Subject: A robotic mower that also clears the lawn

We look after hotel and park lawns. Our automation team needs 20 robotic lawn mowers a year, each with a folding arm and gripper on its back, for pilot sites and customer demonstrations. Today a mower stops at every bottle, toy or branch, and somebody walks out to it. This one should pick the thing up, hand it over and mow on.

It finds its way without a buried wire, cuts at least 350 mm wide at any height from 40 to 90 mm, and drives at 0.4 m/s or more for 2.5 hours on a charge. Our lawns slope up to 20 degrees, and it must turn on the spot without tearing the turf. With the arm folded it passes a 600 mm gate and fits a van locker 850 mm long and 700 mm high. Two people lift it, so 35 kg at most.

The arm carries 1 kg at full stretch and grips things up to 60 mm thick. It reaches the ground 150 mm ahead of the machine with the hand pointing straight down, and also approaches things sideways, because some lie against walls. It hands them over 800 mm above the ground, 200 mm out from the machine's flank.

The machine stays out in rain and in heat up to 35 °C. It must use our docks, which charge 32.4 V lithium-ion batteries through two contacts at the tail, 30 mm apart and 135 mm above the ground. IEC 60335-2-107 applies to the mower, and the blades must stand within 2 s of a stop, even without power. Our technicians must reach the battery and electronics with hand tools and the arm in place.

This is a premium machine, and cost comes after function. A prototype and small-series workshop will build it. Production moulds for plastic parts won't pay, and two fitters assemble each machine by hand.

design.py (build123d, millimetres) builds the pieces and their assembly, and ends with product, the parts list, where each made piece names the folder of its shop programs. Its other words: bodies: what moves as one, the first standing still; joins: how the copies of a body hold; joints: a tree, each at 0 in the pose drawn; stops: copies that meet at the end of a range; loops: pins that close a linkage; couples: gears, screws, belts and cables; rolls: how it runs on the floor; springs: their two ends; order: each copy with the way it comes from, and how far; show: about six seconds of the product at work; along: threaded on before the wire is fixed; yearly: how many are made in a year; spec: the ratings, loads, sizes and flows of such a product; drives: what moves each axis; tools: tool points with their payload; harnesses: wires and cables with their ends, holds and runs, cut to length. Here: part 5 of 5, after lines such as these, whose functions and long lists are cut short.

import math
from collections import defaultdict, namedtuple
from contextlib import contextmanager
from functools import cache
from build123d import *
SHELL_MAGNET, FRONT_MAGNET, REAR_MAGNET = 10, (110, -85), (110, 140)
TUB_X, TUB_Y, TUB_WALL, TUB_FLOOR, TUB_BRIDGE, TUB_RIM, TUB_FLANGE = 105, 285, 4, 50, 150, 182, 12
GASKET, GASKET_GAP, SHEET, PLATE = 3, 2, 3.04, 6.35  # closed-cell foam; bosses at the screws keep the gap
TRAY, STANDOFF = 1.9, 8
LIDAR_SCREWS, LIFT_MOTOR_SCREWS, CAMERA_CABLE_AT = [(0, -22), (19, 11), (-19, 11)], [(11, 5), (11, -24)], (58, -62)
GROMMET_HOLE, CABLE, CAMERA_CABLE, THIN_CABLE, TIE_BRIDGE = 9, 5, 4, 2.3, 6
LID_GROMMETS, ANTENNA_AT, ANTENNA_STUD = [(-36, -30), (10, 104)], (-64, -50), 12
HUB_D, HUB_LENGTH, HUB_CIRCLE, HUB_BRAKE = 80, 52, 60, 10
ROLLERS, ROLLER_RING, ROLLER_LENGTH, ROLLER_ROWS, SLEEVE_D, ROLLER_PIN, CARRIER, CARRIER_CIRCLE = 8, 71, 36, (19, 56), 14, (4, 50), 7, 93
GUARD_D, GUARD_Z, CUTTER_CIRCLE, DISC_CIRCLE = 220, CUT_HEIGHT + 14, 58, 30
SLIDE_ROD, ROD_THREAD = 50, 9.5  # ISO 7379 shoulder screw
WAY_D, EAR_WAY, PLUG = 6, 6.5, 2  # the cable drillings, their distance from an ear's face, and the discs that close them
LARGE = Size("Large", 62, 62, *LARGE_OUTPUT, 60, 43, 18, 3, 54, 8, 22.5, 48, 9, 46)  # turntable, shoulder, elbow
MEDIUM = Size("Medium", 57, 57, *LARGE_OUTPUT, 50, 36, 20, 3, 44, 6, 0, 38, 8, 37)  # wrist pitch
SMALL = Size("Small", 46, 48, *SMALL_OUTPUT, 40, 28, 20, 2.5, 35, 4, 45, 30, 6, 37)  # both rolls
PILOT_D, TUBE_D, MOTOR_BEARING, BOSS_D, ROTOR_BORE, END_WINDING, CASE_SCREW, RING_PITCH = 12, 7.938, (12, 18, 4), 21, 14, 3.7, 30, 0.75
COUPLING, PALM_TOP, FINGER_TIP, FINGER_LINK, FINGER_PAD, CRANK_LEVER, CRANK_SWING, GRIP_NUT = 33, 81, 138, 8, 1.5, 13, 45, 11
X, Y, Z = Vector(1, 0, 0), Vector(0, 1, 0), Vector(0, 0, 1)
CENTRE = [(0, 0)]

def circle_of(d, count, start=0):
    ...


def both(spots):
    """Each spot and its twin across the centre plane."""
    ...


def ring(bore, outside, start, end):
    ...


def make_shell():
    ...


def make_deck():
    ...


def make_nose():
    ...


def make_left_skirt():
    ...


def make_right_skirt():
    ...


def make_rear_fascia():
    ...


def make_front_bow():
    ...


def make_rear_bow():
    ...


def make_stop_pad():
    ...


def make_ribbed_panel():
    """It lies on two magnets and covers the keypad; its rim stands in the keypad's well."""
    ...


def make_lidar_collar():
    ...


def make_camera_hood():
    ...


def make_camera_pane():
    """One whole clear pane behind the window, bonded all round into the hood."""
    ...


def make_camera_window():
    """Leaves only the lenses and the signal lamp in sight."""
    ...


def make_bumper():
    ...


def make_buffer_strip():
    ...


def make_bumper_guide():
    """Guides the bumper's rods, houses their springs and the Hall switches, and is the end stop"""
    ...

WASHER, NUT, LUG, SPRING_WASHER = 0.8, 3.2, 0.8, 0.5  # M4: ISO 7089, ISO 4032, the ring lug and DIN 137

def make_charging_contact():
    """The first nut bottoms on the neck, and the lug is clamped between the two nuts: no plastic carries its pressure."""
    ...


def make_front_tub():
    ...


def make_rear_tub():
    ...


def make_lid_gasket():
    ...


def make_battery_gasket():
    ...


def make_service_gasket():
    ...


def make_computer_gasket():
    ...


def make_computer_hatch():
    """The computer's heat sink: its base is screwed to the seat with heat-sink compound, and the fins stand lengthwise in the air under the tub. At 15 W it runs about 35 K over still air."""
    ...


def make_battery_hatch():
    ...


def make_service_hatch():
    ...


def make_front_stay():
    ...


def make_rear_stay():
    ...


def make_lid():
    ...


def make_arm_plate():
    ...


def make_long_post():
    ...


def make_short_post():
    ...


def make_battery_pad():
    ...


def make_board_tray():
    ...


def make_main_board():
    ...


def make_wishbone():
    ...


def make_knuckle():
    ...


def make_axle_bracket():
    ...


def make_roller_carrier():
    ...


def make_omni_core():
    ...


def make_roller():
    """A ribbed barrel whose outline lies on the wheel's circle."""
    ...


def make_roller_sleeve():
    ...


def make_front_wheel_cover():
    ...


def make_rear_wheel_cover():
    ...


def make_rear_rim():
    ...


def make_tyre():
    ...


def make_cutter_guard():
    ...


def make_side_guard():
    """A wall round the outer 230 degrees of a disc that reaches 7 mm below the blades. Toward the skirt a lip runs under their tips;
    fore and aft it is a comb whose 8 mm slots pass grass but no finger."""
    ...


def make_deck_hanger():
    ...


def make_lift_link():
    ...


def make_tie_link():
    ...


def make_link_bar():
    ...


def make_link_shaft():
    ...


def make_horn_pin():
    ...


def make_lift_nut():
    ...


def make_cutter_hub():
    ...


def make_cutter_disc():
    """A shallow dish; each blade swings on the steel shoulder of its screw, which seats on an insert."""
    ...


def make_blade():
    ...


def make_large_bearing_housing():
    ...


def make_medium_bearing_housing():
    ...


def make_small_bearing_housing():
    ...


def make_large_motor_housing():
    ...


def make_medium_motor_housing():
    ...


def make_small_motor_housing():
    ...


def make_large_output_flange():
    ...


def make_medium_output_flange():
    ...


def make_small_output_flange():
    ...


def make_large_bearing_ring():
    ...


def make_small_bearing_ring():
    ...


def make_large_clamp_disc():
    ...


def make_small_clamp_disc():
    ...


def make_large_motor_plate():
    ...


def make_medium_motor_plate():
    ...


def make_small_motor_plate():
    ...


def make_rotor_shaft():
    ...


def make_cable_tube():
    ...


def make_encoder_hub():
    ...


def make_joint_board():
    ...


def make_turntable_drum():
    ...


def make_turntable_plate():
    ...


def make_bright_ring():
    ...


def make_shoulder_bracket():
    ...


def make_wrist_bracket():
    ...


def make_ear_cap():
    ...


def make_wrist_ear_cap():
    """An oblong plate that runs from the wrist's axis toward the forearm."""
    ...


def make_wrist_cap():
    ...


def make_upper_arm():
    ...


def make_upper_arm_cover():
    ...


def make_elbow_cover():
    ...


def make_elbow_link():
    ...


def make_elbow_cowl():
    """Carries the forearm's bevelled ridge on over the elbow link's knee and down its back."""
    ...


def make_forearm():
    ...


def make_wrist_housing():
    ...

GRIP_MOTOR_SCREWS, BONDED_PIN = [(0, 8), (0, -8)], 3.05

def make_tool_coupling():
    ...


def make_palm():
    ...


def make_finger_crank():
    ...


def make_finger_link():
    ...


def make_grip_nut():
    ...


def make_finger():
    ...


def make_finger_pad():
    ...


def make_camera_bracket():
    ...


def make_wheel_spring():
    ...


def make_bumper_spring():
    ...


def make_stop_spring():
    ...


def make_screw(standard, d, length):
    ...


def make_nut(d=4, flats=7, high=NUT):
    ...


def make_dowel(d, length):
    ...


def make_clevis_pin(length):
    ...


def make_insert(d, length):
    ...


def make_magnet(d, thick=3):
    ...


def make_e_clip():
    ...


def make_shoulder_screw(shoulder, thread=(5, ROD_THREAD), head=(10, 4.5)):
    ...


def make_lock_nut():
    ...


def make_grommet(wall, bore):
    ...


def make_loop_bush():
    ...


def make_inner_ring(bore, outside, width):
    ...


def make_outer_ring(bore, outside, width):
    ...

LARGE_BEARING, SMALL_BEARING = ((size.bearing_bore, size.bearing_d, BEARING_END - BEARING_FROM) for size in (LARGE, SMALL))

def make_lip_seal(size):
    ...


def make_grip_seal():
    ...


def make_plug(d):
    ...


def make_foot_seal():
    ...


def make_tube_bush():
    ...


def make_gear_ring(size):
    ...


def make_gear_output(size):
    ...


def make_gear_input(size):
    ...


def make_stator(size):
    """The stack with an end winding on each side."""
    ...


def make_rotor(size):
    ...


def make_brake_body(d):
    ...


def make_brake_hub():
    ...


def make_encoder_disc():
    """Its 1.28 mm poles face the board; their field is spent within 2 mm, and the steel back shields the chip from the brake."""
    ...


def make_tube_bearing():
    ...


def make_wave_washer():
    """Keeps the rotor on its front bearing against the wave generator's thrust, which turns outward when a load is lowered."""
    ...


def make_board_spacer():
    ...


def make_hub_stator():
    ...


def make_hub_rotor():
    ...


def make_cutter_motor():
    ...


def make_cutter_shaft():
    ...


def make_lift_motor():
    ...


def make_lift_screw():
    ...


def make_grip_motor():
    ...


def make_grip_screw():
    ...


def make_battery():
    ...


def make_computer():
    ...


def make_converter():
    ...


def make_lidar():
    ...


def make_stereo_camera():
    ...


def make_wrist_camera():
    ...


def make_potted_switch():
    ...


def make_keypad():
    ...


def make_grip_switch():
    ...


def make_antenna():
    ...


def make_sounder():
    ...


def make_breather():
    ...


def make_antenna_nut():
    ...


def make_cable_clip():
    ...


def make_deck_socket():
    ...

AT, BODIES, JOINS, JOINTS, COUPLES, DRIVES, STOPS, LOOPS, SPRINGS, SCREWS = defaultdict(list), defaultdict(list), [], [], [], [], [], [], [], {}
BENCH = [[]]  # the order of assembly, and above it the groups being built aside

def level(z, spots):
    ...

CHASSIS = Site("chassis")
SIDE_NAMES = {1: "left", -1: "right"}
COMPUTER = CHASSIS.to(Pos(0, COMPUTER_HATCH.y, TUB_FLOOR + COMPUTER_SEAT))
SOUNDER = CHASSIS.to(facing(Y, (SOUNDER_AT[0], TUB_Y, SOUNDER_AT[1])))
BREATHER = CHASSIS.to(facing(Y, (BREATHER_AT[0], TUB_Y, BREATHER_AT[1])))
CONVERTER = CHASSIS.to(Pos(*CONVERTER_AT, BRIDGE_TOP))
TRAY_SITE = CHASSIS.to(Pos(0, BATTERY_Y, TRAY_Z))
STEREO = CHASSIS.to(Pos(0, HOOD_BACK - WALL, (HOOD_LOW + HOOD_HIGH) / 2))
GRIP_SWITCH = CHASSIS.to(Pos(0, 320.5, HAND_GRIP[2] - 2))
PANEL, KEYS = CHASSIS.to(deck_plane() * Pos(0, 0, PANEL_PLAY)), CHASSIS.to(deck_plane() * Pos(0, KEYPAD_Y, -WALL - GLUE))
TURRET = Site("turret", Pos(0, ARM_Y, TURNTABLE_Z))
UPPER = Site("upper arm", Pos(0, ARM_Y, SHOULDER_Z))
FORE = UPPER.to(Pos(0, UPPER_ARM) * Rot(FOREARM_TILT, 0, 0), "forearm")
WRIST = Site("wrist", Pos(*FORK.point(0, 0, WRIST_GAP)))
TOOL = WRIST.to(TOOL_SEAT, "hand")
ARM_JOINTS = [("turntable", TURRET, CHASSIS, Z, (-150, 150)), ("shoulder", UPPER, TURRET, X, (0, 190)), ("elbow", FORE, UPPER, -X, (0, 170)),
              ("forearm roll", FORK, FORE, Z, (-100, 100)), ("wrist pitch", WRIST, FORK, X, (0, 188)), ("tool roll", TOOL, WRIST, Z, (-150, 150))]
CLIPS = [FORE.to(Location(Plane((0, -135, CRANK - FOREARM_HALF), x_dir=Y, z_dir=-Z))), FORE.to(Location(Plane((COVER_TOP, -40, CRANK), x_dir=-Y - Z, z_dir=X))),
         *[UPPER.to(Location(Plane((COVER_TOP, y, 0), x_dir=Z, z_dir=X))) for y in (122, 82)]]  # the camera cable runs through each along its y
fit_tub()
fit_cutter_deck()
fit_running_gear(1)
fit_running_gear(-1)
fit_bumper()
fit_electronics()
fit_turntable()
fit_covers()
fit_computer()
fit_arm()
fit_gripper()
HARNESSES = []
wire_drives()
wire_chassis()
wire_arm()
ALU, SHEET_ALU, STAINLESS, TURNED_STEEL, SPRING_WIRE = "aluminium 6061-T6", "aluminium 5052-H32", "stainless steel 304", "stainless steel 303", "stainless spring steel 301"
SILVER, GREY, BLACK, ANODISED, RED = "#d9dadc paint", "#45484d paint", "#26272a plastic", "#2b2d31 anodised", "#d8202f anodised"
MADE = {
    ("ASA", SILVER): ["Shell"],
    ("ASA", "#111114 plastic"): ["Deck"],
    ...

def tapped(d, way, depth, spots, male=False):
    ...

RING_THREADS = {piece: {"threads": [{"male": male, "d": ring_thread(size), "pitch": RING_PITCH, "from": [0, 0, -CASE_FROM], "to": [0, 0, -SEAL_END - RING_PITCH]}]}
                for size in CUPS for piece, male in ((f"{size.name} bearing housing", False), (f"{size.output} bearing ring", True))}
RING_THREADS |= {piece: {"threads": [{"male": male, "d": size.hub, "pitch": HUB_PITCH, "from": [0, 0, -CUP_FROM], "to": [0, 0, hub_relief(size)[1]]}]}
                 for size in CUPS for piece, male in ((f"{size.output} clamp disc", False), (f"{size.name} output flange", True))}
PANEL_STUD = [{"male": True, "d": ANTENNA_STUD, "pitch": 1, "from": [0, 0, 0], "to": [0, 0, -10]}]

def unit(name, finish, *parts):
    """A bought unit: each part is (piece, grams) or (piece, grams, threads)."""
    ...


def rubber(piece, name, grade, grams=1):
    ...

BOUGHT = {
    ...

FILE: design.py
    **{piece: {"bought": name} for piece, name in {
        "Blade insert": "INSERT M4x6", "Guide insert": "INSERT M5x8", "Axle insert": "INSERT M5x8", "Magnet": "MAGNET 6x3", "Panel magnet": "MAGNET 6x2", "Shell magnet": "MAGNET 10x3", "Bumper magnet": "MAGNET 10x3"}.items()},
    **rubber("Grommet", "cable grommet 5 x 9 for a 4 mm wall", "rubber EPDM"), **rubber("Small grommet", "cable grommet 2.3 x 9 for a 4 mm wall", "rubber EPDM"), **rubber("Lid grommet", "cable grommet 4 x 9 for a 3 mm wall", "rubber EPDM"),
    **rubber("Loop bush", "sealing cable bush 4 x 7", "rubber EPDM"), "Foot seal": {"bought": "ORING 122x2"}, **unit("flanged nylon cable bush 6 x 6.7 x 4", "white plastic", ("Tube bush", 0.1)),
    **rubber("Large lip seal", "lip seal G 35 x 42 x 4", "rubber NBR"), **rubber("Small lip seal", "lip seal G 28 x 35 x 4", "rubber NBR"), **rubber("Grip seal", "lip seal G 4 x 8 x 2", "rubber NBR", 0.15),
    **unit("flush nylon blanking plug for a 12 mm hole", BLACK, ("Pilot plug", 0.3)), **unit("flush nylon blanking plug for a 6 mm hole", BLACK, ("Way plug", 0.1)),
    **unit("stainless shoulder screw ISO 7379 6 x 50, M5", "stainless steel", ("Slide rod", 15, tapped(5, -Z, ROD_THREAD, [(0, 0, -SLIDE_ROD)], True))),
    **unit("stainless shoulder screw ISO 7379 6 x 60, M5", "blackened steel", ("Pivot screw", 17, tapped(5, -Z, ROD_THREAD, [(0, 0, -60)], True))),
    **unit("hardened mower blade screw M4, shoulder 6 x 3, with locking patch", "zinc steel", ("Blade screw", 3, tapped(4, -Z, 6, [(0, 0, -3)], True))),
    **unit("stainless headed pin ISO 2341 A 3 x 32", "stainless steel", ("Palm pin", 1.9)), **unit("stainless headed pin ISO 2341 A 3 x 16", "stainless steel", ("Finger pin", 1)),
    **unit("PTFE-lined plain bush 5/16 x 3/8 x 1/4 in", "steel", ("Tube bearing", 1)),
    "Wave washer": {"bought": "bearing preload wave washer 15.2 x 17.8, four nested turns of 0.15, 1.4 mm free, 50 N at 0.8 mm", "material": SPRING_WIRE, "finish": "stainless steel", "grams": 0.3, "flexible": True},
    **unit("steel-backed magnetic nonius disc 10 x 29, 32 pole pairs", "blackened steel", ("Encoder disc", 6)), **unit("brass spacer 2.2 x 4 x 3.5", "brass", ("Board spacer", 0.3)),
    **unit("ball bearing 6701-2RS, 12 x 18 x 4, with light-contact seals", "steel", ("Motor bearing inner ring", 1.2), ("Motor bearing outer ring", 1.9)),
    **unit("crossed roller bearing RAU4005, 40 x 51 x 5", "steel", ("Large bearing inner ring", 9), ("Large bearing outer ring", 14)),
    **unit("crossed roller bearing RAU3005, 30 x 41 x 5", "steel", ("Small bearing inner ring", 7), ("Small bearing outer ring", 12)),
    **unit("flat strain wave reducer set, size 17, 60 mm, 100:1, 16 N m rated at 2000 rpm, 37 N m peak", "steel", ("Large circular spline", 46), ("Large wave generator", 28), ("Large flexspline", 23)),
    **unit("flat strain wave reducer set, size 14, 50 mm, 100:1, 5.4 N m rated at 2000 rpm, 19 N m peak", "steel", ("Medium circular spline", 26), ("Medium wave generator", 16), ("Medium flexspline", 16)),
    **unit("flat strain wave reducer set, size 11, 40 mm, 100:1, 4 N m rated at 2000 rpm, 8 N m peak", "steel", ("Small circular spline", 20), ("Small wave generator", 12), ("Small flexspline", 8)),
    **unit("frameless brushless motor 48 x 16.4 mm with Hall sensors, 24 V 100 W, 0.3 N m rated at 4.6 A, 0.52 N m at 8 A", "copper", ("Large stator", 80), ("Large rotor", 30)),
    **unit("frameless brushless motor 38 x 15.4 mm with Hall sensors, 24 V 25 W, 0.1 N m rated, 0.3 N m peak", "copper", ("Medium stator", 44), ("Medium rotor", 15)),
    **unit("frameless brushless motor 30 x 13.4 mm with Hall sensors, 24 V 20 W, 0.06 N m rated, 0.18 N m peak", "copper", ("Small stator", 26), ("Small rotor", 5)),
    **unit("spring-applied brake 46 mm, 24 V 4 W, 0.3 N m", "blackened steel", ("Large brake body", 52), ("Large brake hub", 7)),
    **unit("spring-applied brake 37 mm, 24 V 3 W, 0.1 N m", "blackened steel", ("Small brake body", 29), ("Small brake hub", 7)),
    **unit("geared brushless hub motor 36 V 60 W, 10:1, 5 N m, with spring-applied brake 8 N m, keyed axle, Hall sensors and CAN driver, IP67", ANODISED,
           ("Hub stator", 920), ("Hub rotor", 500, tapped(5, -Z, 10, level(HUB_LENGTH, circle_of(HUB_CIRCLE, 6) + CENTRE)))),
    **unit("sealed brushless cutter motor 36 V 100 W, 2800 rpm, 10 V per 1000 rpm, 1 ohm, with a braking CAN driver whose bridge feeds back into the supply, also unpowered", ANODISED, ("Cutter motor", 520, tapped(4, Z, 9, level(0, circle_of(CUTTER_CIRCLE, 4, 45)))), ("Cutter shaft", 14)),
    **unit("DC motor 36 V 8 W with worm gear, 240 rpm, with encoder and M8 lead screw", "steel", ("Lift motor", 165, tapped(3, Z, 8, level(0, both(LIFT_MOTOR_SCREWS)))), ("Lift screw", 26, tapped(8, -Z, 63, [(0, 0, -1)], True))),
    **unit("brushless servo gearmotor 22 mm, 24 V 15 W, 20:1, IP67, with terminated CAN driver and stainless M4 lead screw", "steel", ("Grip motor", 45, tapped(2, -Z, 5, level(0, GRIP_MOTOR_SCREWS))), ("Grip screw", 3, tapped(4, Z, 23.5, [(0, 0, 5.5)], True))),
    **unit("lithium-ion battery 9S3P, 32.4 V 7.5 Ah 243 Wh, with protection board, thermistor and on/off input", "blue plastic", ("Battery", 1650)),
    **unit("navigation computer 9 to 40 V 15 W, cooled through its base plate (85 C at most), with terminated CAN, inertial unit, GNSS, 4G and Wi-Fi", "aluminium", ("Computer", 280)),
    **unit("potted DC-DC converter 36 V to 24 V 300 W, with regeneration clamp", "aluminium", ("Converter", 160)),
    **unit("360 degree 3D lidar 9 to 36 V 5 W, IP67", "#15151a plastic", ("Lidar", 190, tapped(3, Z, 7, level(0, LIDAR_SCREWS)))),
    **unit("sealed USB stereo camera, 2 x 1080p, 5 V 2 W, with amber signal lamp and potted lead, IP67", BLACK, ("Stereo camera", 70, tapped(3, -Y, 7, both([(22, 0, 0)])))),
    **unit("sealed USB depth camera 42 x 42 x 23, 5 V 2 W, with raised cover glasses and gasketed USB-C socket, IP67", BLACK, ("Wrist camera", 60, tapped(3, Z, 7, both([(10, 0, 0)])))),
    **unit("potted reed switch 100 V 0.5 A, 20 x 8 x 6, normally closed, opens at 5 mT, closes at 3 mT", BLACK, ("Reed switch", 3)),
    **unit("potted two-wire Hall switch 12 V 14 mA, 20 x 8 x 6, side-sensing: element 1 mm under its broad face and 3 mm from its nose, on at 25 mT, off at 20 mT", BLACK, ("Hall switch", 3)),
    **unit("potted two-wire Hall switch 12 V 14 mA, 20 x 8 x 6, end-sensing: element 1 mm behind its nose, on at 25 mT, off at 20 mT", BLACK, ("Bumper Hall switch", 3)),
    **unit("sealed ribbon switch 160 x 14 x 4, 28 V 0.1 A, IP67", BLACK, ("Grip switch", 12)),
    **unit("sealed keypad with power, start and home keys and status lamp, 42 V 20 mA, IP67", "#45484d plastic", ("Keypad", 30)),
    **unit("GNSS, 4G and Wi-Fi puck antenna, M12 stud, IP67", BLACK, ("Antenna", 45, PANEL_STUD)),
    **unit("sealed piezo sounder 12 V 20 mA, 90 dB at 1 m, M12 stud, IP67", BLACK, ("Sounder", 14, PANEL_STUD)),
    **unit("PTFE membrane breather vent M12 x 1, 2 l/min at 7 kPa, IP67", BLACK, ("Breather", 2, PANEL_STUD)),
    **unit("panel nut M12 x 1", "stainless steel", ("Antenna nut", 2, [{"male": False, "d": ANTENNA_STUD, "pitch": 1, "from": [0, 0, 0], "to": [0, 0, -3]}])),
    **unit("self-adhesive locking cable clip for 4 mm, nylon", BLACK, ("Cable clip", 0.6)),
    **unit("sealed angled USB bulkhead socket", BLACK, ("Deck socket", 8)),
}


def copies(piece, shape):
    return [place * shape for place in AT[piece]]


if __name__ == "__main__":
    assembly = Compound(children=[
        *copies("Front tub", make_front_tub()),  # Front tub
        *copies("Rear tub", make_rear_tub()),  # Rear tub
        *copies("Cap screw M4x20", make_screw("ISO4762", 4, 20)),  # Cap screw M4x20
        *copies("Nut", make_nut()),  # Nut
        *copies("Grommet", make_grommet(TUB_WALL, CABLE)),  # Grommet
        *copies("Small grommet", make_grommet(TUB_WALL, THIN_CABLE)),  # Small grommet
        *copies("Axle insert", make_insert(5, 8)),  # Axle insert
        *copies("Hall switch", make_potted_switch()),  # Hall switch
        *copies("Long post", make_long_post()),  # Long post
        *copies("Button screw M5x20", make_screw("ISO7380", 5, 20)),  # Button screw M5x20
        *copies("Short post", make_short_post()),  # Short post
        *copies("Button screw M5x12", make_screw("ISO7380", 5, 12)),  # Button screw M5x12
        *copies("Guide insert", make_insert(5, 8)),  # Guide insert
        *copies("Lift motor", make_lift_motor()),  # Lift motor
        *copies("Lift screw", make_lift_screw()),  # Lift screw
        *copies("Button screw M3x10", make_screw("ISO7380", 3, 10)),  # Button screw M3x10
        *copies("Lift nut", make_lift_nut()),  # Lift nut
        *copies("Slide rod", make_shoulder_screw(SLIDE_ROD)),  # Slide rod
        *copies("Link bar", make_link_bar()),  # Link bar
        *copies("Lift link", make_lift_link()),  # Lift link
        *copies("Horn pin", make_horn_pin()),  # Horn pin
        *copies("Link shaft", make_link_shaft()),  # Link shaft
        *copies("E-clip", make_e_clip()),  # E-clip
        *copies("Tie link", make_tie_link()),  # Tie link
        *copies("Cutter guard", make_cutter_guard()),  # Cutter guard
        *copies("Deck hanger", make_deck_hanger()),  # Deck hanger
        *copies("Tapping screw 3.5x13", make_screw("TAPPING", 3.5, 13)),  # Tapping screw 3.5x13
        *copies("Cutter motor", make_cutter_motor()),  # Cutter motor
        *copies("Cutter shaft", make_cutter_shaft()),  # Cutter shaft
        *copies("Button screw M4x10", make_screw("ISO7380", 4, 10)),  # Button screw M4x10
        *copies("Cutter hub", make_cutter_hub()),  # Cutter hub
        *copies("Set screw M4x16", make_screw("ISO4026", 4, 16)),  # Set screw M4x16
        *copies("Cutter disc", make_cutter_disc()),  # Cutter disc
        *copies("Blade insert", make_insert(4, 6)),  # Blade insert
        *copies("Blade", make_blade()),  # Blade
        *copies("Blade screw", make_shoulder_screw(3, (4, 6), (11, 2.4))),  # Blade screw
        *copies("Side guard", make_side_guard()),  # Side guard
        *copies("Wishbone", make_wishbone()),  # Wishbone
        *copies("Magnet", make_magnet(6)),  # Magnet
        *copies("Pivot screw", make_shoulder_screw(60)),  # Pivot screw
        *copies("Lock nut", make_lock_nut()),  # Lock nut
        *copies("Wheel spring", make_wheel_spring()),  # Wheel spring
        *copies("Knuckle", make_knuckle()),  # Knuckle
        *copies("Hub stator", make_hub_stator()),  # Hub stator
        *copies("Hub rotor", make_hub_rotor()),  # Hub rotor
        *copies("Set screw M5x10", make_screw("ISO4026", 5, 10)),  # Set screw M5x10
        *copies("Omni core", make_omni_core()),  # Omni core
        *copies("Roller sleeve", make_roller_sleeve()),  # Roller sleeve
        *copies("Roller", make_roller()),  # Roller
        *copies("Roller pin", make_dowel(*ROLLER_PIN)),  # Roller pin
        *copies("Roller carrier", make_roller_carrier()),  # Roller carrier
        *copies("Tapping screw 3.5x16", make_screw("TAPPING", 3.5, 16)),  # Tapping screw 3.5x16
        *copies("Front wheel cover", make_front_wheel_cover()),  # Front wheel cover
        *copies("Axle bracket", make_axle_bracket()),  # Axle bracket
        *copies("Button screw M5x16", make_screw("ISO7380", 5, 16)),  # Button screw M5x16
        *copies("Rear rim", make_rear_rim()),  # Rear rim
        *copies("Tyre", make_tyre()),  # Tyre
        *copies("Rear wheel cover", make_rear_wheel_cover()),  # Rear wheel cover
        *copies("Bumper", make_bumper()),  # Bumper
        *copies("Buffer strip", make_buffer_strip()),  # Buffer strip
        *copies("Bumper magnet", make_magnet(10)),  # Bumper magnet
        *copies("Bumper spring", make_bumper_spring()),  # Bumper spring
        *copies("Bumper guide", make_bumper_guide()),  # Bumper guide
        *copies("Bumper Hall switch", make_potted_switch()),  # Bumper Hall switch
        *copies("Computer", make_computer()),  # Computer
        *copies("Sounder", make_sounder()),  # Sounder
        *copies("Breather", make_breather()),  # Breather
        *copies("Converter", make_converter()),  # Converter
        *copies("Board tray", make_board_tray()),  # Board tray
        *copies("Standoff", ring(3, 4.2, 0, STANDOFF)),  # Standoff
        *copies("Main board", make_main_board()),  # Main board
        *copies("Button screw M3x8", make_screw("ISO7380", 3, 8)),  # Button screw M3x8
        *copies("Battery", make_battery()),  # Battery
        *copies("Battery pad", make_battery_pad()),  # Battery pad
        *copies("Battery hatch", make_battery_hatch()),  # Battery hatch
        *copies("Battery gasket", make_battery_gasket()),  # Battery gasket
        *copies("Arm plate", make_arm_plate()),  # Arm plate
        *copies("Countersunk screw M5x16", make_screw("ISO10642", 5, 16)),  # Countersunk screw M5x16
        *copies("Lid gasket", make_lid_gasket()),  # Lid gasket
        *copies("Lid", make_lid()),  # Lid
        *copies("Lidar", make_lidar()),  # Lidar
        *copies("Reed switch", make_potted_switch()),  # Reed switch
        *copies("Lid grommet", make_grommet(SHEET, CAMERA_CABLE)),  # Lid grommet
        *copies("Antenna", make_antenna()),  # Antenna
        *copies("Antenna nut", make_antenna_nut()),  # Antenna nut
        *copies("Turntable drum", make_turntable_drum()),  # Turntable drum
        *copies("Large motor housing", make_large_motor_housing()),  # Large motor housing
        *copies("Short dowel", make_dowel(3, 8)),  # Short dowel
        *copies("Wave washer", make_wave_washer()),  # Wave washer
        *copies("Motor bearing outer ring", make_outer_ring(*MOTOR_BEARING)),  # Motor bearing outer ring
        *copies("Motor bearing inner ring", make_inner_ring(*MOTOR_BEARING)),  # Motor bearing inner ring
        *copies("Large stator", make_stator(LARGE)),  # Large stator
        *copies("Rotor shaft", make_rotor_shaft()),  # Rotor shaft
        *copies("Tube bearing", make_tube_bearing()),  # Tube bearing
        *copies("Large rotor", make_rotor(LARGE)),  # Large rotor
        *copies("Large motor plate", make_large_motor_plate()),  # Large motor plate
        *copies("Large circular spline", make_gear_ring(LARGE)),  # Large circular spline
        *copies("Large wave generator", make_gear_input(LARGE)),  # Large wave generator
        *copies("Large bearing housing", make_large_bearing_housing()),  # Large bearing housing
        *copies("Cap screw M3x30", make_screw("ISO4762", 3, 30)),  # Cap screw M3x30
        *copies("Large output flange", make_large_output_flange()),  # Large output flange
        *copies("Long dowel", make_dowel(4, 16)),  # Long dowel
        *copies("Large bearing outer ring", make_outer_ring(*LARGE_BEARING)),  # Large bearing outer ring
        *copies("Large bearing inner ring", make_inner_ring(*LARGE_BEARING)),  # Large bearing inner ring
        *copies("Large clamp disc", make_large_clamp_disc()),  # Large clamp disc
        *copies("Large flexspline", make_gear_output(LARGE)),  # Large flexspline
        *copies("Cap screw M4x8", make_screw("ISO4762", 4, 8)),  # Cap screw M4x8
        *copies("Large bearing ring", make_large_bearing_ring()),  # Large bearing ring
        *copies("Large lip seal", make_lip_seal(LARGE)),  # Large lip seal
        *copies("Cable tube", make_cable_tube()),  # Cable tube
        *copies("Tube bush", make_tube_bush()),  # Tube bush
        *copies("Large brake body", make_brake_body(LARGE.brake_d)),  # Large brake body
        *copies("Large brake hub", make_brake_hub()),  # Large brake hub
        *copies("Encoder hub", make_encoder_hub()),  # Encoder hub
        *copies("Encoder disc", make_encoder_disc()),  # Encoder disc
        *copies("Board spacer", make_board_spacer()),  # Board spacer
        *copies("Joint board", make_joint_board()),  # Joint board
        *copies("Cap screw M2x14", make_screw("ISO4762", 2, 14)),  # Cap screw M2x14
        *copies("Cap screw M4x10", make_screw("ISO4762", 4, 10)),  # Cap screw M4x10
        *copies("Foot seal", make_foot_seal()),  # Foot seal
        *copies("Button screw M6x16", make_screw("ISO7380", 6, 16)),  # Button screw M6x16
        *copies("Left skirt", make_left_skirt()),  # Left skirt
        *copies("Right skirt", make_right_skirt()),  # Right skirt
        *copies("Nose", make_nose()),  # Nose
        *copies("Camera hood", make_camera_hood()),  # Camera hood
        *copies("Stereo camera", make_stereo_camera()),  # Stereo camera
        *copies("Camera pane", make_camera_pane()),  # Camera pane
        *copies("Camera window", make_camera_window()),  # Camera window
        *copies("Rear fascia", make_rear_fascia()),  # Rear fascia
        *copies("Grip switch", make_grip_switch()),  # Grip switch
        *copies("Charging contact", make_charging_contact()),  # Charging contact
        *copies("Washer", ring(4.3, 9, 0, WASHER)),  # Washer
        *copies("Spring washer", ring(4.3, 9, 0, SPRING_WASHER)),  # Spring washer
        *copies("Front stay", make_front_stay()),  # Front stay
        *copies("Rear stay", make_rear_stay()),  # Rear stay
        *copies("Rear bow", make_rear_bow()),  # Rear bow
        *copies("Stop spring", make_stop_spring()),  # Stop spring
        *copies("Stop pad", make_stop_pad()),  # Stop pad
        *copies("Deck", make_deck()),  # Deck
        *copies("Front bow", make_front_bow()),  # Front bow
        *copies("Shell magnet", make_magnet(SHELL_MAGNET)),  # Shell magnet
        *copies("Keypad", make_keypad()),  # Keypad
        *copies("Bright ring", make_bright_ring()),  # Bright ring
        *copies("Deck socket", make_deck_socket()),  # Deck socket
        *copies("Service hatch", make_service_hatch()),  # Service hatch
        *copies("Service gasket", make_service_gasket()),  # Service gasket
        *copies("Ribbed panel", make_ribbed_panel()),  # Ribbed panel
        *copies("Panel magnet", make_magnet(6, 2)),  # Panel magnet
        *copies("Shell", make_shell()),  # Shell
        *copies("Lidar collar", make_lidar_collar()),  # Lidar collar
        *copies("Computer hatch", make_computer_hatch()),  # Computer hatch
        *copies("Computer gasket", make_computer_gasket()),  # Computer gasket
        *copies("Turntable plate", make_turntable_plate()),  # Turntable plate
        *copies("Shoulder bracket", make_shoulder_bracket()),  # Shoulder bracket
        *copies("Countersunk screw M4x25", make_screw("ISO10642", 4, 25)),  # Countersunk screw M4x25
        *copies("Pilot plug", make_plug(PILOT_D)),  # Pilot plug
        *copies("Way plug", make_plug(WAY_D)),  # Way plug
        *copies("Upper arm", make_upper_arm()),  # Upper arm
        *copies("Large dowel", make_dowel(4, 10)),  # Large dowel
        *copies("Elbow link", make_elbow_link()),  # Elbow link
        *copies("Forearm", make_forearm()),  # Forearm
        *copies("Cap screw M3x16", make_screw("ISO4762", 3, 16)),  # Cap screw M3x16
        *copies("Small motor housing", make_small_motor_housing()),  # Small motor housing
        *copies("Small stator", make_stator(SMALL)),  # Small stator
        *copies("Small rotor", make_rotor(SMALL)),  # Small rotor
        *copies("Small motor plate", make_small_motor_plate()),  # Small motor plate
        *copies("Small circular spline", make_gear_ring(SMALL)),  # Small circular spline
        *copies("Small wave generator", make_gear_input(SMALL)),  # Small wave generator
        *copies("Small bearing housing", make_small_bearing_housing()),  # Small bearing housing
        *copies("Cap screw M2.5x30", make_screw("ISO4762", 2.5, 30)),  # Cap screw M2.5x30
        *copies("Small output flange", make_small_output_flange()),  # Small output flange
        *copies("Small dowel", make_dowel(3, 10)),  # Small dowel
        *copies("Small bearing outer ring", make_outer_ring(*SMALL_BEARING)),  # Small bearing outer ring
        *copies("Small bearing inner ring", make_inner_ring(*SMALL_BEARING)),  # Small bearing inner ring
        *copies("Small clamp disc", make_small_clamp_disc()),  # Small clamp disc
        *copies("Small flexspline", make_gear_output(SMALL)),  # Small flexspline
        *copies("Cap screw M2.5x8", make_screw("ISO4762", 2.5, 8)),  # Cap screw M2.5x8
        *copies("Cap screw M3x10", make_screw("ISO4762", 3, 10)),  # Cap screw M3x10
        *copies("Small bearing ring", make_small_bearing_ring()),  # Small bearing ring
        *copies("Small lip seal", make_lip_seal(SMALL)),  # Small lip seal
        *copies("Small brake body", make_brake_body(SMALL.brake_d)),  # Small brake body
        *copies("Small brake hub", make_brake_hub()),  # Small brake hub
        *copies("Countersunk screw M3x8", make_screw("ISO10642", 3, 8)),  # Countersunk screw M3x8
        *copies("Wrist bracket", make_wrist_bracket()),  # Wrist bracket
        *copies("Countersunk screw M3x16", make_screw("ISO10642", 3, 16)),  # Countersunk screw M3x16
        *copies("Wrist housing", make_wrist_housing()),  # Wrist housing
        *copies("Loop bush", make_loop_bush()),  # Loop bush
        *copies("Medium motor housing", make_medium_motor_housing()),  # Medium motor housing
        *copies("Medium stator", make_stator(MEDIUM)),  # Medium stator
        *copies("Medium rotor", make_rotor(MEDIUM)),  # Medium rotor
        *copies("Medium motor plate", make_medium_motor_plate()),  # Medium motor plate
        *copies("Medium circular spline", make_gear_ring(MEDIUM)),  # Medium circular spline
        *copies("Medium wave generator", make_gear_input(MEDIUM)),  # Medium wave generator
        *copies("Medium bearing housing", make_medium_bearing_housing()),  # Medium bearing housing
        *copies("Medium output flange", make_medium_output_flange()),  # Medium output flange
        *copies("Medium flexspline", make_gear_output(MEDIUM)),  # Medium flexspline
        *copies("Cap screw M3x8", make_screw("ISO4762", 3, 8)),  # Cap screw M3x8
        *copies("Countersunk screw M3x10", make_screw("ISO10642", 3, 10)),  # Countersunk screw M3x10
        *copies("Ear cap", make_ear_cap()),  # Ear cap
        *copies("Wrist ear cap", make_wrist_ear_cap()),  # Wrist ear cap
        *copies("Wrist cap", make_wrist_cap()),  # Wrist cap
        *copies("Upper arm cover", make_upper_arm_cover()),  # Upper arm cover
        *copies("Elbow cover", make_elbow_cover()),  # Elbow cover
        *copies("Elbow cowl", make_elbow_cowl()),  # Elbow cowl
        *copies("Cable clip", make_cable_clip()),  # Cable clip
        *copies("Tool coupling", make_tool_coupling()),  # Tool coupling

        *copies("Palm", make_palm()),  # Palm
        *copies("Grip seal", make_grip_seal()),  # Grip seal
        *copies("Grip nut", make_grip_nut()),  # Grip nut
        *copies("Grip motor", make_grip_motor()),  # Grip motor
        *copies("Grip screw", make_grip_screw()),  # Grip screw
        *copies("Cap screw M2x8", make_screw("ISO4762", 2, 8)),  # Cap screw M2x8
        *copies("Finger link", make_finger_link()),  # Finger link
        *copies("Finger crank", make_finger_crank()),  # Finger crank
        *copies("Palm pin", make_clevis_pin(32)),  # Palm pin
        *copies("Finger", make_finger()),  # Finger
        *copies("Finger pin", make_clevis_pin(16)),  # Finger pin
        *copies("Finger pad", make_finger_pad()),  # Finger pad
        *copies("Thin nut", make_nut(3, 5.5, 1.5)),  # Thin nut
        *copies("Tapping screw 2.9x9.5", make_screw("TAPPING", 2.9, 9.5)),  # Tapping screw 2.9x9.5
        *copies("Camera bracket", make_camera_bracket()),  # Camera bracket
        *copies("Tapping screw 2.9x13", make_screw("TAPPING", 2.9, 13)),  # Tapping screw 2.9x13
        *copies("Wrist camera", make_wrist_camera()),  # Wrist camera
    ])

product = {
    "name": "Robotic lawn mower with arm",
    "yearly": 20,  # show and pilot machines
    "pieces": {**{piece: {"folder": piece.lower().replace(" ", "_"), "material": material, "finish": finish, **RING_THREADS.get(piece, {})} for (material, finish), pieces in MADE.items() for piece in pieces}, **BOUGHT},
    "bodies": BODIES, "joins": JOINS, "joints": JOINTS, "stops": STOPS, "loops": LOOPS, "couples": COUPLES, "springs": SPRINGS, "drives": DRIVES,
    "rolls": {"along": [0, -1, 0], "wheels": [[f"front {hand} wheel", *(f"Roller-{2 * ROLLERS * k + n + 1}" for n in range(2 * ROLLERS))] for k, hand in enumerate(SIDE_NAMES.values())]
              + [[f"rear {hand} wheel", f"Tyre-{k + 1}"] for k, hand in enumerate(SIDE_NAMES.values())]},
    "tools": [{"on": "Palm-1", "at": TOOL.point(0, 0, FINGER_TIP - 8), "payload_kg": 1}],
    "harnesses": HARNESSES,
    "order": BENCH[0],
    "show": [
        {"move": {"roll": 350, "left disc": 2160, "right disc": -2160, "cutting height": -5}, "seconds": 1.5, "steady": True},
        {"move": {"shoulder": 75, "elbow": 85, "wrist pitch": 110, "gripper": 8, "cutting height": 2}, "seconds": 1.4},
        {"move": {"shoulder": 155, "elbow": 115, "wrist pitch": 135, "tool roll": 60, "cutting height": 9}, "seconds": 1.4},
        {"move": {"gripper": 4.5, "cutting height": 12}, "seconds": 0.6},
        {"move": {"shoulder": 90, "elbow": 125, "turntable": -85, "tool roll": 0}, "seconds": 1.2},
        {"move": {"forearm roll": 50, "wrist pitch": 170}, "seconds": 0.6},
        {"move": {"forearm roll": 0, "gripper": 8, "cutting height": 9}, "seconds": 0.6},
        {"move": {"turntable": 0, "shoulder": 0, "elbow": 0, "wrist pitch": 0, "gripper": 0, "cutting height": 0}, "seconds": 1.8},
    ],
    "spec": {"size": [531, 739, None], "grams": 29500, "volts": 32.4, "run_hours": 2.5},
}
